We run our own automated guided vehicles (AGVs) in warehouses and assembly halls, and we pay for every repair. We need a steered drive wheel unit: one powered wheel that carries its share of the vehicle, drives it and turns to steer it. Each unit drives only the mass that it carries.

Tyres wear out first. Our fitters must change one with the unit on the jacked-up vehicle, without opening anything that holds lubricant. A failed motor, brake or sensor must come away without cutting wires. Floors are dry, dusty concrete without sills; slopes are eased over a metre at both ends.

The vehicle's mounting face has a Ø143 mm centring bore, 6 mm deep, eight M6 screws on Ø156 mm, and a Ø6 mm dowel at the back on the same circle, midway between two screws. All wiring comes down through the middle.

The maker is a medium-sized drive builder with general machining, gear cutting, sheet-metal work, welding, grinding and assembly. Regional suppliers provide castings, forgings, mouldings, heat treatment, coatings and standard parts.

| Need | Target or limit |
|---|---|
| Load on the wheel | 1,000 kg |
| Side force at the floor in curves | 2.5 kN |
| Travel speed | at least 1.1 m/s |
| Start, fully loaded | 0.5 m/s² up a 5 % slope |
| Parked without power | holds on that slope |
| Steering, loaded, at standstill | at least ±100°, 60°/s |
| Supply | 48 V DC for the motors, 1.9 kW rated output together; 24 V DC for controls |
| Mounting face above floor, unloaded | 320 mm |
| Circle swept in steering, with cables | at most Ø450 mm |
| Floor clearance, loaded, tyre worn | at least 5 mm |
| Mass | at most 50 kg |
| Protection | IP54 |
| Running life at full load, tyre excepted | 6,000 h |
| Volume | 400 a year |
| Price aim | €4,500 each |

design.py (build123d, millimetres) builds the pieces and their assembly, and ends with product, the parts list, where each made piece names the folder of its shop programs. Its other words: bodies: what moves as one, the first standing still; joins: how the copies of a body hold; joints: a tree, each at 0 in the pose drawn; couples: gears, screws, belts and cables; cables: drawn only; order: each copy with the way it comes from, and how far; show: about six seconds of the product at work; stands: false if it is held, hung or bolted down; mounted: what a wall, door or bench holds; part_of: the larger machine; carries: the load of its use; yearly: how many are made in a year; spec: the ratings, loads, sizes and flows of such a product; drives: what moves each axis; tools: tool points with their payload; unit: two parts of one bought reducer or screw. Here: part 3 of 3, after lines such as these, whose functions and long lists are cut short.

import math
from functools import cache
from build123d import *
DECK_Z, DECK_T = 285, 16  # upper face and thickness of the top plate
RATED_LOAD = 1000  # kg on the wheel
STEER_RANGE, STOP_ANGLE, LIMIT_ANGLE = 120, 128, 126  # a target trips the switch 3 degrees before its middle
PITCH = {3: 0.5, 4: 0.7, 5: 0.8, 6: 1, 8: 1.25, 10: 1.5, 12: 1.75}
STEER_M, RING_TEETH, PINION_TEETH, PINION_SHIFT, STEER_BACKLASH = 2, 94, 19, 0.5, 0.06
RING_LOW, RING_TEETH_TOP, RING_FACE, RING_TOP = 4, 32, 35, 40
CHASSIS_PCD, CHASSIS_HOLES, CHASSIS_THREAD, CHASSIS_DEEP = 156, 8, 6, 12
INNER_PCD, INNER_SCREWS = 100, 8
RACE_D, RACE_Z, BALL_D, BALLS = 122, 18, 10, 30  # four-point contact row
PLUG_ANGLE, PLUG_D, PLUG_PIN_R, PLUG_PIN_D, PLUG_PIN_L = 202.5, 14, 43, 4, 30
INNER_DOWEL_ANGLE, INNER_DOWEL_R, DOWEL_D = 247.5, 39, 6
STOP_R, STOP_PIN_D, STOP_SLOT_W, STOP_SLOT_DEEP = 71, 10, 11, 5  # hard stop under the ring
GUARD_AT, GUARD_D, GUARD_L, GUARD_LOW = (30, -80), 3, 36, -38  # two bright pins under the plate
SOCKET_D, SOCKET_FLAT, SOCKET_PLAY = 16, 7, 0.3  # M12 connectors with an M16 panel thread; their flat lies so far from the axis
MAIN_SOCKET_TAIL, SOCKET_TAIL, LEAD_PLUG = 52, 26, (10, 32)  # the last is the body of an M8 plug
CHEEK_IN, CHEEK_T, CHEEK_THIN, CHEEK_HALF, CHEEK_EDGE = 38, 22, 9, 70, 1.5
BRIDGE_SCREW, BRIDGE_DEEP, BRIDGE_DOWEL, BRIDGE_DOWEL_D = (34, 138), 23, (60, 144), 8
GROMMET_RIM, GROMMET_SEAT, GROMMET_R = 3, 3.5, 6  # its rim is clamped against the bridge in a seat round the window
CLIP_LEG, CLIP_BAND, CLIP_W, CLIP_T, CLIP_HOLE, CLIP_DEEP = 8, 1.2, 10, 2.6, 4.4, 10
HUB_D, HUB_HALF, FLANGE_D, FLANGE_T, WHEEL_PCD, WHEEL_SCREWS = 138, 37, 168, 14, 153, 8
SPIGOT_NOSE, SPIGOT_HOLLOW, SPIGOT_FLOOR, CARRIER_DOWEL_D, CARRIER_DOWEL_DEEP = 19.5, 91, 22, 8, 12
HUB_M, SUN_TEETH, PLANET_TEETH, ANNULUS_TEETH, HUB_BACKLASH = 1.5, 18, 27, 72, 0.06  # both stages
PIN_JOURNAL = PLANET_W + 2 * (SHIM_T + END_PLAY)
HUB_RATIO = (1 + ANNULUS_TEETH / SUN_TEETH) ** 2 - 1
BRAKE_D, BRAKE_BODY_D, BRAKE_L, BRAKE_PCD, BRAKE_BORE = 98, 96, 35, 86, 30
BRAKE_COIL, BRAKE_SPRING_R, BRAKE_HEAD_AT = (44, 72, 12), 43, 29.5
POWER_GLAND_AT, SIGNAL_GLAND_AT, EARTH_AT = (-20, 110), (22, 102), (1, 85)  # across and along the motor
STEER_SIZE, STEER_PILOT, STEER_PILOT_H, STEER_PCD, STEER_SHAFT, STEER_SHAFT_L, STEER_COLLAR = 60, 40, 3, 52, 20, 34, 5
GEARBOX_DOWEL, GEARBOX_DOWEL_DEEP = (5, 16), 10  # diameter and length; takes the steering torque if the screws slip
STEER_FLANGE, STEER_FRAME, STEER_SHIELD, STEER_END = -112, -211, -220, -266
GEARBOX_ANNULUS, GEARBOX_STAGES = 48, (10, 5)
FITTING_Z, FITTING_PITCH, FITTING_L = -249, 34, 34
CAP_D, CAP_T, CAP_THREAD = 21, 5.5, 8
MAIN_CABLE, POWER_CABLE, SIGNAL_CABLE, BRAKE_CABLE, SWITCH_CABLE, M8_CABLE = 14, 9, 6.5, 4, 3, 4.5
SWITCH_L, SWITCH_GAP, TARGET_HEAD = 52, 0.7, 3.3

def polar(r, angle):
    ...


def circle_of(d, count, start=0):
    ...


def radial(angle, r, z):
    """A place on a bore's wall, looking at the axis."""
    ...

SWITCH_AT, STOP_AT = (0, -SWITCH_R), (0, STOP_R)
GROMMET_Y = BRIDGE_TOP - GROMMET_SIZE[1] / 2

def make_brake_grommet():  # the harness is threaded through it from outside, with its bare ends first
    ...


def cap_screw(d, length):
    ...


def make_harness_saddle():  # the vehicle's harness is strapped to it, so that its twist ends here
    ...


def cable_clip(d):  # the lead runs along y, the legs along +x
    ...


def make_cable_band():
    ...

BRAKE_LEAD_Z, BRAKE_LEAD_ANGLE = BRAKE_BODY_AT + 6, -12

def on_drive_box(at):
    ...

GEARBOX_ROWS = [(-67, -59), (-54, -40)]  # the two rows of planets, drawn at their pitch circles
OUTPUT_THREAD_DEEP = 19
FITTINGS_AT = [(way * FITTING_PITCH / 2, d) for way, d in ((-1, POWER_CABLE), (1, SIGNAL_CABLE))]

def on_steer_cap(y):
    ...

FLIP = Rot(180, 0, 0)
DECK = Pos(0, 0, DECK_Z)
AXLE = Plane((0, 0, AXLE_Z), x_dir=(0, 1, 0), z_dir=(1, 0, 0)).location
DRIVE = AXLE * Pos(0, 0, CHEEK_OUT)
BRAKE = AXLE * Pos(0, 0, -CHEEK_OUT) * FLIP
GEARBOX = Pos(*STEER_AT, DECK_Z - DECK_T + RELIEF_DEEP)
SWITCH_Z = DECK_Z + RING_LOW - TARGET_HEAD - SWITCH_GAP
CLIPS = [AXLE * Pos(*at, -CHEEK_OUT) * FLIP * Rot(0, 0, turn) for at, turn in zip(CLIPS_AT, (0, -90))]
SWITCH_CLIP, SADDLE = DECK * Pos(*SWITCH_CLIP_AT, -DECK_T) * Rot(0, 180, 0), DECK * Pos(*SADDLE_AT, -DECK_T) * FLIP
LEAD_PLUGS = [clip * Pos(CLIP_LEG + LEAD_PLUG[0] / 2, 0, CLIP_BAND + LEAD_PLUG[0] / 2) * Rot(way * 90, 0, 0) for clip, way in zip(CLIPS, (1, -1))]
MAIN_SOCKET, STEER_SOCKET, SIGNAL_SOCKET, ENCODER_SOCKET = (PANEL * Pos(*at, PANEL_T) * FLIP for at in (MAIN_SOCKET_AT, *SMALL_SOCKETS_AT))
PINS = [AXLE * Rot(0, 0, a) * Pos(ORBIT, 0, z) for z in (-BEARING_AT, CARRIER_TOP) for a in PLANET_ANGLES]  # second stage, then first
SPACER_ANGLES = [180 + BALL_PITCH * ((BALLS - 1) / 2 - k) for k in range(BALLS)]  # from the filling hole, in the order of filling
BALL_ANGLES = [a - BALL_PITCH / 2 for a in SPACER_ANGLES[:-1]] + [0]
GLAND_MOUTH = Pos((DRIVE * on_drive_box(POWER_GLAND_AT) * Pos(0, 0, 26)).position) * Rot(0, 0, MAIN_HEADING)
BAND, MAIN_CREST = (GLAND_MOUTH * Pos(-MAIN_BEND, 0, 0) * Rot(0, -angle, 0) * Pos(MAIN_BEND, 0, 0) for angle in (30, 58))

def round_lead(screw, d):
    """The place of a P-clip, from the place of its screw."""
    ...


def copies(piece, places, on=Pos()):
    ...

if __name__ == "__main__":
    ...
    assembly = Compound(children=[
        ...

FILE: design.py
        AXLE * Pos(0, GROMMET_Y, -CHEEK_IN - GROMMET_SEAT) * make_brake_grommet(),  # Brake grommet-1
        *copies(cable_clip(LEAD_PLUG[0]), [round_lead(place, LEAD_PLUG[0]) for place in CLIPS]),  # Cable clip
        round_lead(SWITCH_CLIP, SWITCH_CABLE) * cable_clip(SWITCH_CABLE),  # Switch clip-1
        SADDLE * make_harness_saddle(),  # Harness saddle-1
        *copies(cap_screw(4, 10), [place * Pos(0, 0, CLIP_T) for place in (*CLIPS, SWITCH_CLIP, SADDLE)]),  # Clip screw
        BAND * make_cable_band(),  # Cable band-1
    ])


# ---- The product
def some(name, count=1, first=1):
    return [f"{name}-{k}" for k in range(first, first + count)]


def made(name, material, finish):
    return {name: {"folder": name.lower().replace(" ", "_"), "material": material, "finish": finish}}


def unit(name, parts):
    """The parts of one bought unit: (material, finish, grams, threads)."""
    return {part: {"bought": name, "material": p[0], "finish": p[1], "grams": p[2], **({"threads": p[3]} if len(p) > 3 else {})} for part, p in parts.items()}


def thread(d, pitch, start, end, male=False):
    return {"male": male, "d": d, "pitch": pitch, "from": list(start), "to": list(end)}


def bearing_parts(name, grams, rolling="balls", shares=(0.52, 0.36, 0.12)):
    return {f"{name} {part}": ("bearing steel", "ground steel", round(grams * share, 1)) for part, share in zip(("outer ring", "inner ring", rolling), shares)}


def bearing(name, k=1):
    return [f"{name} {part}-{k}" for part in ("outer ring", "inner ring", "balls")]


def put(names, way=None, travel=60, **more):
    return {"put": [names] if isinstance(names, str) else names, **({"from": list(way), "travel": travel} if way else {}), **more}


def filled(name, angle):
    """A ball or spacer goes down the bore, out through the filling hole and round the raceway."""
    return put(name, turn={"at": [0, 0, DECK_Z], "axis": [0, 0, 1], "angle": -angle}, path=[[*polar(-RACE_D / 2, PLUG_ANGLE), 0], [0, 0, 50]])


def planet_steps(first):
    pins = some("Long planet pin" if first == 1 else "Short planet pin", 3)
    return [put(some("Planet shim", 3, first), RIGHT), put(some("Planet", 3, first), RIGHT), *[put([f"Needle cup-{k}", f"Needles-{k}"], RIGHT) for k in range(first, first + 3)],
            put(some("Planet shim", 3, first + 6), RIGHT), put(pins, RIGHT, 80)]


def hinge(name, on, moves, place, axis, **more):
    return {"name": name, "type": "hinge", "on": on, "moves": moves, "at": list(place.position), "axis": list(axis), **more}


def cable(d, finish, *points):
    """A cable on the steered frame through (x, y, z, direction)."""
    return {"d": d, "finish": finish, "through": [["frame", list(p[:3]), list(Vector(p[3]).normalized())] for p in points]}


def in_clip(place, d, way):
    return [(*(place * Pos(CLIP_LEG + d / 2, way * along, CLIP_BAND + d / 2)).position, tuple(way * Plane(place).y_dir)) for along in (-CLIP_W / 2, CLIP_W / 2)]


def into(place, tail, terminal):
    """The last two points of a lead: where it enters its plug, and where it ends inside."""
    return start(place, tail), start(place, terminal)


def start(place, z):
    return *(place * Pos(0, 0, z)).position, tuple(Plane(place).z_dir)


RIGHT, LEFT, ABOVE, BELOW, BEHIND = (1, 0, 0), (-1, 0, 0), (0, 0, 1), (0, 0, -1), (0, 1, 0)
BLACK, BLACKENED, BRIGHT, NICKEL, ALLOY = "#1c1c1f paint", "#161618 paint", "bright steel", "nickel", "aluminium"
MOTOR_BLACK, ORANGE, GREEN, HARDENED = "#202024 paint", "#f47a12 plastic", "#2c8a3c plastic", "hardened steel, 60 HRC"

DRIVE_PARTS = {
    "Drive flange": (ALLOY, MOTOR_BLACK, 320), "Drive frame": (ALLOY, MOTOR_BLACK, 440),
    "Drive shield": (ALLOY, MOTOR_BLACK, 255), "Drive cover": (ALLOY, MOTOR_BLACK, 215), "Drive stator": ("electrical steel", "grey steel", 1130), "Drive winding": ("copper", "copper", 750),
    "Drive rotor": ("steel", BRIGHT, 790), "Drive magnets": ("NdFeB", NICKEL, 150), **bearing_parts("Drive bearing", 65), "Drive encoder board": ("FR4", "green plastic", 12),
    "Drive encoder disc": ("glass", BRIGHT, 5), "Power gland": ("brass", NICKEL, 95), "Signal gland base": ("PA6", "black plastic", 1), "Signal gland": ("brass", NICKEL, 35),
    "Signal boot": ("rubber", "black rubber", 0.5), "Earth terminal": ("brass", NICKEL, 4), "Earth lug": ("copper", "copper", 1.3), "Rating plate": (ALLOY, "aluminium", 11)}
STEER_PARTS = {
    "Gearbox nose": ("steel", MOTOR_BLACK, 250, [thread(5, PITCH[5], (x, y, 0), (x, y, -11)) for x, y in circle_of(STEER_PCD, 4, 45)]), "Gearbox ring": ("steel", "#c2b098 paint", 400),
    "Gearbox adapter": (ALLOY, MOTOR_BLACK, 150), "Gearbox carrier": ("steel", BRIGHT, 130),
    "Gearbox output": ("steel", BRIGHT, 300, [thread(CAP_THREAD, PITCH[CAP_THREAD], (0, 0, STEER_SHAFT_L), (0, 0, STEER_SHAFT_L - OUTPUT_THREAD_DEEP))]),
    **bearing_parts("Gearbox bearing", 97, "rollers", (0.4, 0.37, 0.23)),
    "Steer flange": (ALLOY, MOTOR_BLACK, 105), "Steer frame": (ALLOY, MOTOR_BLACK, 235), "Steer shield": (ALLOY, MOTOR_BLACK, 65), "Steer cap": (ALLOY, MOTOR_BLACK, 85),
    "Steer tie screw": ("steel", "zinc steel", 1), "Steer stator": ("electrical steel", "grey steel", 570), "Steer winding": ("copper", "copper", 280), "Steer rotor": ("steel", BRIGHT, 460),
    "Steer magnets": ("NdFeB", NICKEL, 110), **bearing_parts("Steer bearing", 30), "Steer encoder board": ("FR4", "green plastic", 9), "Steer encoder disc": ("glass", BRIGHT, 4),
    "Steer fittings": ("brass", NICKEL, 110), "Power fitting seal": ("rubber", "black rubber", 1), "Signal fitting seal": ("rubber", "black rubber", 1)}
BRAKE_PARTS = {
    "Brake flange": ("steel", BLACKENED, 330), "Brake hub": ("steel", BRIGHT, 30), "Brake disc": ("steel with linings", "black plastic", 70), "Brake armature": ("steel", BLACKENED, 380), "Brake magnet": ("steel", BRIGHT, 580),
    "Brake coil": ("copper", "copper", 190), "Brake spring": ("spring steel", BRIGHT, 1.5)}
TWICE = {name: 2 for name in {**DRIVE_PARTS, **STEER_PARTS} if "bearing" in name}
COUNTS = {**TWICE, "Steer tie screw": 4, "Brake spring": 6}
DRIVE_UNIT, STEER_UNIT, BRAKE_UNIT = ([c for name in parts for c in some(name, COUNTS.get(name, 1))] for parts in (DRIVE_PARTS, STEER_PARTS, BRAKE_PARTS))
SCREWS = {"Ring screw": "ISO4762 M6x40", "Deck screw": "ISO4762 M8x20", "Bridge screw": "ISO4762 M12x30", "Carrier screw": "ISO4762 M8x20", "Spigot screw": "ISO4762 M8x25",
          "Wheel screw": "ISO4762 M8x30", "Drive screw": "ISO4762 M8x25", "Brake screw": "ISO4762 M5x40", "Clip screw": "ISO4762 M4x10", "Panel screw": "ISO4762 M5x12",
          "Target screw": "ISO7380 M6x8", "Socket screw": "ISO7380 M3x6", "Gearbox screw": "ISO4762 M5x12 12.9, thread lock"}  # class 10.9, but all M5 x 12 are 12.9; the gearbox's are tightened to 10 N m
DOWELS = {"Ring dowel": (DOWEL_D, 40), "Stop pin": (STOP_PIN_D, 24), "Guard pin": (GUARD_D, GUARD_L), "Gearbox dowel": GEARBOX_DOWEL, "Carrier dowel": (CARRIER_DOWEL_D, 24), "Bridge dowel": (BRIDGE_DOWEL_D, 20)}
SOCKETS = {name: [f"{name}-1", f"{name} insert-1"] for name in ("Main socket", "Steer socket", "Signal socket", "Encoder socket")}
PANEL_THREAD = [thread(SOCKET_D, 1.5, (0, 0, 0), (0, 0, 8), True)]
PLANET_RATIO = ANNULUS_TEETH / PLANET_TEETH
STAGE = ANNULUS_TEETH / SUN_TEETH

product = {
    "name": "AGV steering drive wheel",
    "yearly": 400,
    "pieces": {
        **made("Ring gear", "alloy steel 42CrMo4", "blackened steel"), **made("Inner ring", "alloy steel 42CrMo4", "blackened steel"),
        **made("Filling plug", "alloy steel 42CrMo4", "blackened steel"), **made("Pinion", "case-hardening steel 16MnCr5", "blackened steel"),
        **made("Pinion cap", "stainless steel 303", "stainless steel"), **made("Top plate", "structural steel S355", BLACK), **made("Brake plate", "structural steel S355", BLACK),
        **made("Motor plate", "structural steel S355", BLACK), **made("Bridge", "structural steel S355", BLACK), **made("Socket plate", "stainless steel 304", "stainless steel"),
        **made("Brake grommet", "rubber NBR", "black rubber"), **made("Tread", "rubber PU", "#e9b80c plastic"),
        **made("Wheel rim", "structural steel S355", BLACK), **made("Hub", "alloy steel 42CrMo4", "blackened steel"), **made("Fixed carrier", "alloy steel 42CrMo4", "steel"),
        **made("Motor spigot", "alloy steel 42CrMo4", "steel"), **made("First carrier", "alloy steel 42CrMo4", "steel"), **made("Coupling sleeve", "case-hardening steel 16MnCr5", "steel"),
        **made("Input shaft", "case-hardening steel 16MnCr5", "steel"), **made("Second sun", "case-hardening steel 16MnCr5", "steel"), **made("Planet", "case-hardening steel 16MnCr5", "steel"),
        **made("Long planet pin", "case-hardening steel 16MnCr5", "steel"), **made("Short planet pin", "case-hardening steel 16MnCr5", "steel"),
        **{name: {"bought": size, "finish": "blackened steel"} for name, size in SCREWS.items()},
        **{name: {"bought": f"hardened dowel pin {d} m6 x {length}, steel, ISO 8734", "material": HARDENED, "finish": "ground steel", "grams": round(0.0061 * d * d * length, 1)}
           for name, (d, length) in DOWELS.items()},
        **unit("hardened dowel pin 6 m6 x 20 with M4 extraction thread, steel, ISO 8735", {"Deck dowel": (HARDENED, "ground steel", 3.9)}),
        **unit("slotted spring pin ISO 8752 4 x 30, heavy duty, 11.24 kN", {"Plug pin": ("spring steel", "blackened steel", 1.8)}),
        "Pinion screw": {"bought": "ISO10642 M8x20", "finish": "zinc steel"},
        "Ball": {"bought": "BALL 10"},
        "Switch nut": {"bought": "ISO4035 M8x1"},
        **unit("servo motor, 100 mm frame, 48 V 1500 W 39 A, 6 N m at 2500 rpm, short shaft 19 x 25, with multiplexed 2500-line encoder", DRIVE_PARTS),
        **unit("servo motor, 60 mm frame, 48 V 400 W 10.5 A, 1.27 N m at 3000 rpm, with multi-turn absolute encoder and planetary gearbox 50:1, "
               "60 N m, 72 N m peak, output on taper rollers for 4 kN radial, splined shaft DIN 5480 W20", STEER_PARTS),  # ordered with a hole 5.02 x 10 in its mounting face, for the gearbox dowel
        **unit("spring-applied holding brake 12 N m, 24 V 25 W, floating disc, hub bore 12, 98 x 35, flange", BRAKE_PARTS),
        **unit("thin section bearing 61820-2RS C3, 100 x 125 x 13, radial, 18.3 kN", bearing_parts("Wheel bearing", 310)),
        **unit("ball bearing 6001-2RS C3, 12 x 28 x 8", bearing_parts("Shaft bearing", 22)),
        **unit("spacer sleeve 12 x 16 x 22, ground steel", {"Shaft spacer": ("bearing steel", "ground steel", 15)}),
        **unit("drawn cup needle bearing HK1512, 15 x 21 x 12", {"Needle cup": ("steel", BRIGHT, 6.05), "Needles": ("bearing steel", BRIGHT, 4.95)}),  # 7.65 kN: 13 500 h at rated torque
        **unit("wrapped bush 14 x 16 x 20, PTFE lined", {"Sun bush": ("bronze", "bronze", 7)}),
        **unit("thrust washer AS 1528, 15 x 28 x 1, hardened steel", {"Planet shim": ("steel", BRIGHT, 3.4)}),
        **unit("shim ring 14 x 20 x 1, hardened steel, DIN 988", {"Sun shim": ("steel", BRIGHT, 1.2)}),
        **unit("lip seal 105 x 125 x 5, turned to size, nbr", {"Hub seal": ("rubber NBR", "black rubber", 22)}),  # from a seal maker; no stock size is this slim
        **unit("rotary shaft seal 14 x 24 x 7, type A, nbr", {"Shaft seal": ("rubber NBR", "black rubber", 4)}),
        **unit("rotary shaft seal 35 x 47 x 7, type A, nbr", {"Sleeve seal": ("rubber NBR", "black rubber", 10)}),
        **unit("slewing ring lip seal strip for a 2 mm groove, nbr, inward lip", {"Upper seal": ("rubber NBR", "black rubber", 4)}),
        **unit("slewing ring lip seal strip for a 2 mm groove, nbr, outward lip", {"Lower seal": ("rubber NBR", "black rubber", 5)}),
        **unit("slewing ring spacer for 10 mm balls, nylon", {"Ball spacer": ("PA6", "white plastic", 0.2)}),
        **unit("grease nipple M6, DIN 71412 A, straight", {"Grease nipple": ("steel", "zinc steel", 3.1, [thread(6, 1, (0, 0, -5.5), (0, 0, 0), True)])}),
        **unit("parallel key DIN6885 A 6 x 6 x 18, steel C45", {"Sleeve key": ("steel C45", BRIGHT, 4.7)}),
        **unit("parallel key DIN6885 A 4 x 4 x 14, steel C45", {"Brake key": ("steel C45", BRIGHT, 1.6)}),
        **unit("shaft circlip DIN 471 12 x 1, groove 11.5 x 1.1", {"Circlip": ("spring steel", "blackened steel", 0.5)}),

        **unit("inductive proximity switch M8 x 1, 24 V 0.3 W, PNP, normally closed, 2 mm, flush", {
            "Proximity switch": ("brass", NICKEL, 14, [thread(8, 1, (0, 0, 0), (0, 0, -27), True)]), "Switch lamp": ("PC", "#2aa3d8 plastic", 0.1)}),
        **unit("wall-mount receptacle MS3100 22-22P, MIL-DTL-5015, with cable clamp, 4 pins size 8, 500 V, 46 A", {
            "Main socket": (ALLOY, "#4b4f3a paint", 85), "Main socket insert": ("PA6", "black plastic", 35)}),
        **unit("M12 panel plug with cable entry, L-coded, 4 pins, rear mount, 63 V, 16 A", {"Steer socket": ("brass", NICKEL, 35, PANEL_THREAD), "Steer socket insert": ("PA6", "black plastic", 3)}),
        **unit("M12 panel plug with cable entry, A-coded, 12 pins, rear mount, 30 V, 1.5 A", {"Signal socket": ("brass", NICKEL, 35, PANEL_THREAD), "Signal socket insert": ("PA6", "black plastic", 3)}),
        **unit("M12 panel plug with cable entry, A-coded, 8 pins, rear mount, 30 V, 2 A", {"Encoder socket": ("brass", NICKEL, 35, PANEL_THREAD), "Encoder socket insert": ("PA6", "black plastic", 3)}),
        **unit("panel nut M16 x 1.5", {"Socket nut": ("brass", NICKEL, 2.8, [thread(SOCKET_D, 1.5, (0, 0, 0), (0, 0, 3))])}),
        **unit("cable plug M8, 4 pins, 30 V, 4 A", {"Brake plug": ("PA6", "black plastic", 5)}),
        **unit("cable plug M8, 3 pins, 60 V, 4 A", {"Switch plug": ("PA6", "black plastic", 5)}),
        **unit("nylon P-clip 10 mm, 10 wide, M4, black", {"Cable clip": ("PA6", "black plastic", 0.85)}),
        **unit("nylon P-clip 3 mm, 10 wide, M4, black", {"Switch clip": ("PA6", "black plastic", 0.5)}),
        **unit("nylon saddle for 9 mm cable straps, M4, black", {"Harness saddle": ("PA6", "black plastic", 2.2)}),
        **unit("cable tie band for a 14 mm cable, rubber", {"Cable band": ("rubber", "black rubber", 2)}),
    },
    "bodies": {
        "chassis ring": ["Ring gear-1", "Upper seal-1", *some("Target screw", 2)],
        "frame": ["Inner ring-1", *some("Ball", BALLS), *some("Ball spacer", BALLS), "Filling plug-1", "Plug pin-1", "Lower seal-1", "Grease nipple-1", *some("Ring screw", INNER_SCREWS),
                  "Ring dowel-1", "Top plate-1", "Stop pin-1", *some("Guard pin", 2), "Gearbox dowel-1", *some("Deck screw", 4), *some("Deck dowel", 2), "Brake plate-1", "Motor plate-1", "Bridge-1",
                  *some("Bridge screw", 4), *some("Bridge dowel", 4), "Fixed carrier-1", *some("Carrier screw", 6), *some("Carrier dowel", 2), "Motor spigot-1", *some("Spigot screw", 6),
                  *some("Wheel bearing inner ring", 2), *some("Long planet pin", 3), *some("Planet shim", 3), *some("Planet shim", 3, 7), "Sun shim-1",
                  "Shaft bearing outer ring-1", "Shaft bearing balls-1", "Shaft seal-1", "Sleeve seal-1",
                  *[c for c in BRAKE_UNIT + DRIVE_UNIT + STEER_UNIT if not any(word in c for word in ("disc", "hub", "rotor", "magnets", "inner ring", "carrier", "output"))],
                  *some("Brake screw", 3), *some("Drive screw", 4), *some("Gearbox screw", 4), "Proximity switch-1", "Switch lamp-1", "Switch nut-1", "Socket plate-1", *some("Panel screw", 2),
                  *[c for parts in SOCKETS.values() for c in parts], *some("Socket screw", 4), *some("Socket nut", 3), "Brake plug-1", "Switch plug-1",
                  "Brake grommet-1", *some("Cable clip", 2), "Switch clip-1", "Harness saddle-1", *some("Clip screw", 4), "Cable band-1"],
        "wheel": ["Hub-1", "Wheel rim-1", "Tread-1", *some("Wheel screw", WHEEL_SCREWS), *some("Wheel bearing outer ring", 2), *some("Wheel bearing balls", 2), *some("Hub seal", 2)],
        "first carrier": ["First carrier-1", "Second sun-1", "Sun bush-1", "Sun shim-2", *some("Short planet pin", 3), *some("Planet shim", 3, 4), *some("Planet shim", 3, 10)],
        **{f"planet {k}": [f"Planet-{k}", f"Needle cup-{k}", f"Needles-{k}"] for k in range(1, 7)},
        "input": ["Input shaft-1", "Coupling sleeve-1", "Sleeve key-1", "Brake key-1", "Circlip-1", "Brake hub-1", "Brake disc-1", "Shaft spacer-1", "Shaft bearing inner ring-1",
                  "Drive rotor-1", "Drive magnets-1", "Drive encoder disc-1", *some("Drive bearing inner ring", 2)],
        "pinion": ["Pinion-1", "Pinion cap-1", "Pinion screw-1", "Gearbox output-1", *some("Gearbox bearing inner ring", 2)],
        "gearbox carrier": ["Gearbox carrier-1"],
        "steer rotor": ["Steer rotor-1", "Steer magnets-1", "Steer encoder disc-1", *some("Steer bearing inner ring", 2)],
    },
    "joins": [
        ["Tread-1", "Wheel rim-1", "overmould"], ["Plug pin-1", "Inner ring-1", "press"], ["Ring dowel-1", "Top plate-1", "press"], ["Stop pin-1", "Top plate-1", "press"], ["Gearbox dowel-1", "Top plate-1", "press"],
        ["Upper seal-1", "Ring gear-1", "glue"], ["Lower seal-1", "Inner ring-1", "glue"],  # cut strips, pushed into their grooves on cyanoacrylate, ends butted and bonded
        *[[pin, "Top plate-1", "press"] for pin in some("Guard pin", 2)],
        *[[pin, "Bridge-1", "press"] for pin in some("Deck dowel", 2) + some("Bridge dowel", 4)],
        *[[pin, "Fixed carrier-1", "press"] for pin in some("Carrier dowel", 2) + some("Long planet pin", 3) + ["Shaft bearing outer ring-1"]],
        *[[pin, "First carrier-1", "press"] for pin in some("Short planet pin", 3) + ["Second sun-1"]],
        *[[ring, "Hub-1", "press"] for ring in some("Wheel bearing outer ring", 2) + some("Hub seal", 2)],
        *[[f"Needle cup-{k}", f"Planet-{k}", "press"] for k in range(1, 7)],
        ["Coupling sleeve-1", "Drive rotor-1", "glue"],  # retaining compound, which also fills the keyway so that no grease passes the seal
        ["Shaft bearing inner ring-1", "Input shaft-1", "glue"],  # removable retaining compound: the ring slides on with no force on the balls
        ["Sun bush-1", "Second sun-1", "press"], ["Shaft seal-1", "Fixed carrier-1", "press"],
        ["Sleeve seal-1", "Motor spigot-1", "press"], ["Circlip-1", "Input shaft-1", "snap"],
        *[[insert, shell, "press"] for shell, insert in SOCKETS.values()],
        ["Cable clip-1", "Brake plug-1", "clamp"], ["Cable clip-2", "Switch plug-1", "clamp"],
    ],
    "joints": [
        hinge("steer", "chassis ring", "frame", DECK * Pos(0, 0, RACE_Z), ABOVE, range=[-STEER_RANGE, STEER_RANGE]),
        hinge("wheel", "frame", "wheel", AXLE, RIGHT),
        hinge("first carrier", "frame", "first carrier", AXLE, RIGHT),
        *[hinge(f"planet {k + 1}", "frame" if k < 3 else "first carrier", f"planet {k + 1}", place * Pos(0, 0, PIN_JOURNAL / 2), RIGHT) for k, place in enumerate(PINS)],
        hinge("input", "frame", "input", AXLE, RIGHT),
        *[hinge(name, "frame", name, GEARBOX * Pos(0, 0, z), ABOVE) for name, z in (("pinion", 0), ("gearbox carrier", GEARBOX_ROWS[0][1]), ("steer rotor", STEER_FLANGE))],
    ],
    "couples": [
        {"follows": "pinion", "drive": "steer", "ratio": RING_TEETH / PINION_TEETH, "between": ["Pinion-1", "Ring gear-1"]},
        {"follows": "gearbox carrier", "drive": "pinion", "ratio": GEARBOX_STAGES[1], "between": ["Gearbox carrier-1", "Gearbox output-1"], "unit": True},
        {"follows": "steer rotor", "drive": "gearbox carrier", "ratio": GEARBOX_STAGES[0], "between": ["Steer rotor-1", "Gearbox carrier-1"], "unit": True},
        *[{"follows": f"planet {k}", "drive": "wheel", "ratio": PLANET_RATIO * (1 if k < 4 else 1 + STAGE), "between": [f"Planet-{k}", "Hub-1"]} for k in range(1, 7)],
        {"follows": "first carrier", "drive": "planet 1", "ratio": -PLANET_TEETH / SUN_TEETH, "between": ["Second sun-1", "Planet-1"]},
        {"follows": "input", "drive": "planet 4", "ratio": -HUB_RATIO / (PLANET_RATIO * (1 + STAGE)), "between": ["Input shaft-1", "Planet-4"]},
    ],
    "drives": [
        # 1.27 N m x 247 x 0.91; the drive's current limit keeps the peak within the gearbox's 72 N m. Scrubbing the loaded tyre takes about 140 N m.
        # The peak puts 3.85 kN on the pinion's teeth and 8.9 kN on the front taper bearing, which bears 27 kN.
        {"joint": "steer", "by": ["Steer stator-1", "Steer rotor-1"], "rated": 280, "peak": 340, "speed": 72, "brake": False},
        # 6 N m x 24 x 0.85. The rated load takes 80 N m at 0.5 m/s2, and 56 N m more on a 5 % slope, where the brake holds 288 N m.
        {"joint": "wheel", "by": ["Drive stator-1", "Drive rotor-1"], "rated": 122, "peak": 244, "speed": 625, "brake": True},
    ],
    "tools": [{"on": "Ring gear-1", "at": [0, 0, DECK_Z + RING_FACE], "payload_kg": RATED_LOAD}],  # the vehicle's weight on the mounting face
    # The battery with its fuses, the two servo drives, the stop button and its relay stand in the vehicle.
    # Its harness twists through +-120 degrees on the steering axis, comes down the bore and through bridge and window, and is strapped to the saddle.
    # Each lead of the unit ends in a plug of its own, which comes away with its motor, brake or switch; no two are alike.
    # The stop button takes the torque off both drives and opens the brake's 24 V, so that the springs close the brake.
    # 48 V battery, 80 A fuse, 78 A for 3 s: traction drive -> main socket pins U V W PE -> orange 4 x 6 mm2 -> traction motor (39 A).
    # 48 V battery, 16 A fuse, 13 A peak: steering drive -> steer socket pins U V W PE -> orange 4 x 1.5 mm2 -> steering motor (10.5 A).
    # 24 V, 1.1 A: brake output of the traction drive -> brake plug pins 1 and 3 -> black 2 x 0.5 mm2 -> brake coil.
    # 5 V, 0.2 A: traction drive -> signal socket, 8 of 12 pins -> green shielded pairs -> traction encoder, whose A, B and Z pairs give U, V and W at power-up.
    # 5 V, 0.2 A, and 3.6 V from the drive's back-up cell: steering drive -> encoder socket, 6 of 8 pins -> green shielded pairs -> serial absolute encoder.
    # 24 V, 15 mA: limit input of the steering drive -> switch plug, 3 pins -> grey 3 x 0.14 mm2 -> proximity switch.
    # The steering angle is known at power-up and needs no homing; zero is taught once, midway between the two targets.
    # The switch opens at either target, 5 degrees before the hard stop, or if its lead breaks, and stops the drive; the encoder tells which end it is.
    "cables": [
        cable(MAIN_CABLE, ORANGE, start(DRIVE * on_drive_box(POWER_GLAND_AT), -3), *[start(place, 0) for place in (GLAND_MOUTH, BAND, MAIN_CREST)],
              (120, 22, 250, (-0.58, 0.81, 0)), (88, 83.5, 236.5, (-0.6, 0.76, -0.2)), *into(MAIN_SOCKET, -MAIN_SOCKET_TAIL, -20)),
        cable(SIGNAL_CABLE, GREEN, start(DRIVE * on_drive_box(SIGNAL_GLAND_AT), -3), start(DRIVE * on_drive_box(SIGNAL_GLAND_AT), 37), (147, 41, 243, (-0.55, 0.72, 0.42)),
              (95, 122, 245, (-0.7, 0.7, -0.1)), *into(SIGNAL_SOCKET, -SOCKET_TAIL, -16)),
        cable(POWER_CABLE, ORANGE, start(GEARBOX * on_steer_cap(FITTINGS_AT[0][0]), -3), start(GEARBOX * on_steer_cap(FITTINGS_AT[0][0]), FITTING_L - 4), (160, -98, 36.5, (0.72, 0.1, 0.69)), (169, -95, 57, (0.05, 0.16, 1)),
              (162, -84, 105, (-0.25, 0.17, 1)), (136, -69, 165, (-0.5, 0.3, 1)), (115, -40, 198, (-0.3, 0.85, 0.4)), (104, 40, 206, (-0.1, 1, 0.03)), (78, 122, 208, (-0.65, 0.75, 0)),
              *into(STEER_SOCKET, -SOCKET_TAIL, -16)),
        cable(SIGNAL_CABLE, GREEN, start(GEARBOX * on_steer_cap(FITTINGS_AT[1][0]), -3), start(GEARBOX * on_steer_cap(FITTINGS_AT[1][0]), FITTING_L - 1), (178, -47, 48, (0.45, 0.75, 0.45)),
              (180, 10, 57, (-0.3, 1, 0)), (150, 56, 68, (-0.5, 0.5, 0.7)), (118, 80, 145, (-0.4, 0.35, 0.85)), (70, 116, 182, (-0.9, 0.35, 0.15)), *into(ENCODER_SOCKET, -SOCKET_TAIL, -16)),
        cable(BRAKE_CABLE, "black rubber", start(BRAKE * radial(BRAKE_LEAD_ANGLE, BRAKE_COIL[1] / 2, BRAKE_LEAD_Z) * FLIP, 0), start(BRAKE * radial(BRAKE_LEAD_ANGLE, BRAKE_BODY_D / 2, BRAKE_LEAD_Z) * FLIP, 1),
              (-77, 63.5, 143.5, (0.5, 0.03, 0.87)), *into(LEAD_PLUGS[0], -LEAD_PLUG[1] / 2, 5 - LEAD_PLUG[1] / 2)),
        cable(SWITCH_CABLE, "#b4b2ae plastic", (*SWITCH_AT, SWITCH_Z - SWITCH_L + 3, BELOW), (*SWITCH_AT, SWITCH_Z - SWITCH_L, BELOW), (-2.5, -82, 226, (-0.64, 0, -0.77)), (-8, -82, 222.5, (-0.96, 0, -0.3)), (-32, -84, 217, LEFT),
              (-55, -90, 229, (-1, -0.25, 0.68)), (-68, -96, 246, (-0.15, -0.15, 1)), (-64, -94, 261.5, (0.3, 0.55, 0.78)), *in_clip(SWITCH_CLIP, SWITCH_CABLE, 1), (-65, -47, 249, (-0.05, 0.65, -0.75)),
              *into(LEAD_PLUGS[1], -LEAD_PLUG[1] / 2, 5 - LEAD_PLUG[1] / 2)),
    ],
    # Screws go in with medium thread locker, and the faces that close the hub gear with liquid gasket.
    # The hub gear is greased for life; the raceway is greased from above, through the vehicle's opening for the harness.
    # The tyre is to be changed with the slewing ring in place and the gear shut: brake and brake plate come off sideways, and bare the wheel screws.
    # The gear stays shut only once a lock holds hub and fixed carrier to the motor side; the model still lacks it.
    "order": [
        put("Bridge-1"), put(some("Bridge dowel", 2), LEFT), put(some("Bridge dowel", 2, 3), RIGHT), put(some("Deck dowel", 2), ABOVE),
        {"group": "deck", "steps": [put("Top plate-1"), put("Stop pin-1", ABOVE), put(some("Guard pin", 2), BELOW), put("Gearbox dowel-1", BELOW), put(["Proximity switch-1", "Switch lamp-1"], BELOW), put("Switch nut-1", BELOW),
                                    put(["Switch clip-1", "Harness saddle-1"], BELOW), put(some("Clip screw", 2, 3), BELOW), put("Socket plate-1", BELOW), put(some("Panel screw", 2), BELOW, 120)]},
        put("@deck", ABOVE, 120), put(some("Deck screw", 4), ABOVE),
        {"group": "spigot", "steps": [put("Motor spigot-1"), put("Sleeve seal-1", RIGHT)]},
        {"group": "motor side", "steps": [put("Motor plate-1"), put("@spigot", LEFT), put(some("Spigot screw", 6), LEFT)]},
        put("@motor side", RIGHT, 110), put(some("Bridge screw", 2, 3), RIGHT, 90),
        {"group": "hub gear", "steps": [
            put("Fixed carrier-1"), put(some("Carrier dowel", 2), LEFT),
            {"group": "hub", "steps": [put("Hub-1"), put(bearing("Wheel bearing"), LEFT), put("Hub seal-1", LEFT)]},
            put("@hub", RIGHT), *planet_steps(1), put("Sun shim-1", RIGHT),
            {"group": "first stage", "steps": [put("First carrier-1"), put("Second sun-1", LEFT), put("Sun bush-1", LEFT), *planet_steps(4)]},
            put("@first stage", RIGHT, 70), put("Sun shim-2", RIGHT), put("Input shaft-1", RIGHT, 130),
            put("Shaft seal-1", LEFT, 70), put(bearing("Shaft bearing"), LEFT), put(bearing("Wheel bearing", 2), RIGHT), put("Hub seal-2", RIGHT)]},  # the shaft seal goes on in view, over a fitting cone
        put("@hub gear", LEFT, 160),
        {"group": "tyre", "steps": [put("Wheel rim-1"), put("Tread-1", in_place="poured")]},
        put("@tyre", LEFT, 160), put(some("Wheel screw", WHEEL_SCREWS), LEFT, 140),
        {"group": "brake side", "steps": [put("Brake plate-1"), put("Brake grommet-1", RIGHT)]},
        put("@brake side", LEFT, 80), put(some("Bridge screw", 2), LEFT, 90), put(some("Carrier screw", 6), LEFT),
        put("Shaft spacer-1", LEFT), put("Brake key-1", BEHIND, 100), put(BRAKE_UNIT, LEFT), put(some("Brake screw", 3), LEFT), put("Circlip-1", LEFT),
        {"group": "motor", "steps": [put(DRIVE_UNIT), put("Sleeve key-1", BEHIND), put("Coupling sleeve-1", LEFT)]},
        put("@motor", RIGHT, 110), put(some("Drive screw", 4), RIGHT, 150),
        put(STEER_UNIT, BELOW, 320), put(some("Gearbox screw", 4), ABOVE),
        *[put(parts, RIGHT, 100) for parts in SOCKETS.values()], put(some("Socket screw", 4), RIGHT, 80), put(some("Socket nut", 3), LEFT),
        *[{"group": name, "steps": [put(f"{name}-1"), put(f"Cable clip-{k}", way)]} for k, name, way in ((1, "Brake plug", ABOVE), (2, "Switch plug", BEHIND))],
        put("@Brake plug", LEFT), put("@Switch plug", LEFT), put(some("Clip screw", 2), LEFT),
        {"group": "slewing ring", "steps": [
            put("Ring gear-1"), put("Inner ring-1", BELOW),
            *[step for k in range(BALLS) for step in (filled(f"Ball spacer-{k + 1}", SPACER_ANGLES[k]), filled(f"Ball-{k + 1}", BALL_ANGLES[k]))],
            put("Filling plug-1", path=[[*polar(-45, PLUG_ANGLE), 0], [0, 0, 50]]), put("Plug pin-1", ABOVE), put("Grease nipple-1", ABOVE),
            put("Upper seal-1", ABOVE), put("Lower seal-1", BELOW), put(some("Target screw", 2), BELOW)]},
        put("@slewing ring", ABOVE), put("Ring dowel-1", ABOVE), put(some("Ring screw", INNER_SCREWS), ABOVE),
        put("Pinion-1", ABOVE), put("Pinion cap-1", ABOVE), put("Pinion screw-1", ABOVE), put("Cable band-1", in_place="tied"),
    ],
    "show": [
        {"move": {"wheel": 360}, "seconds": 1.4},
        {"move": {"steer": 90, "wheel": 630}, "seconds": 1.5},
        {"move": {"steer": -90, "wheel": 1170}, "seconds": 2.8},
        {"move": {"steer": 0, "wheel": 1440}, "seconds": 1.5},
    ],
    "carries": [{"on": ["Tread-1"], "newtons": 9.81 * RATED_LOAD, "way": [0, 0, 1]}],
    "stands": False,
    "mounted": ["Ring gear-1"],
    "part_of": "automated guided vehicle",
    "spec": {
        "grams": 42000,
        "volts": 48, "watts": 1900,
        "ip": 54,  # holds for the motors and the hub gear; the brake and the steering mesh are open
        "mates": [["Ring gear-1", f"PCD {CHASSIS_PCD}"]],
        "loads": [{"joint": "wheel", "newton_metres": 244}, {"joint": "steer", "newton_metres": 340}],
    },
}
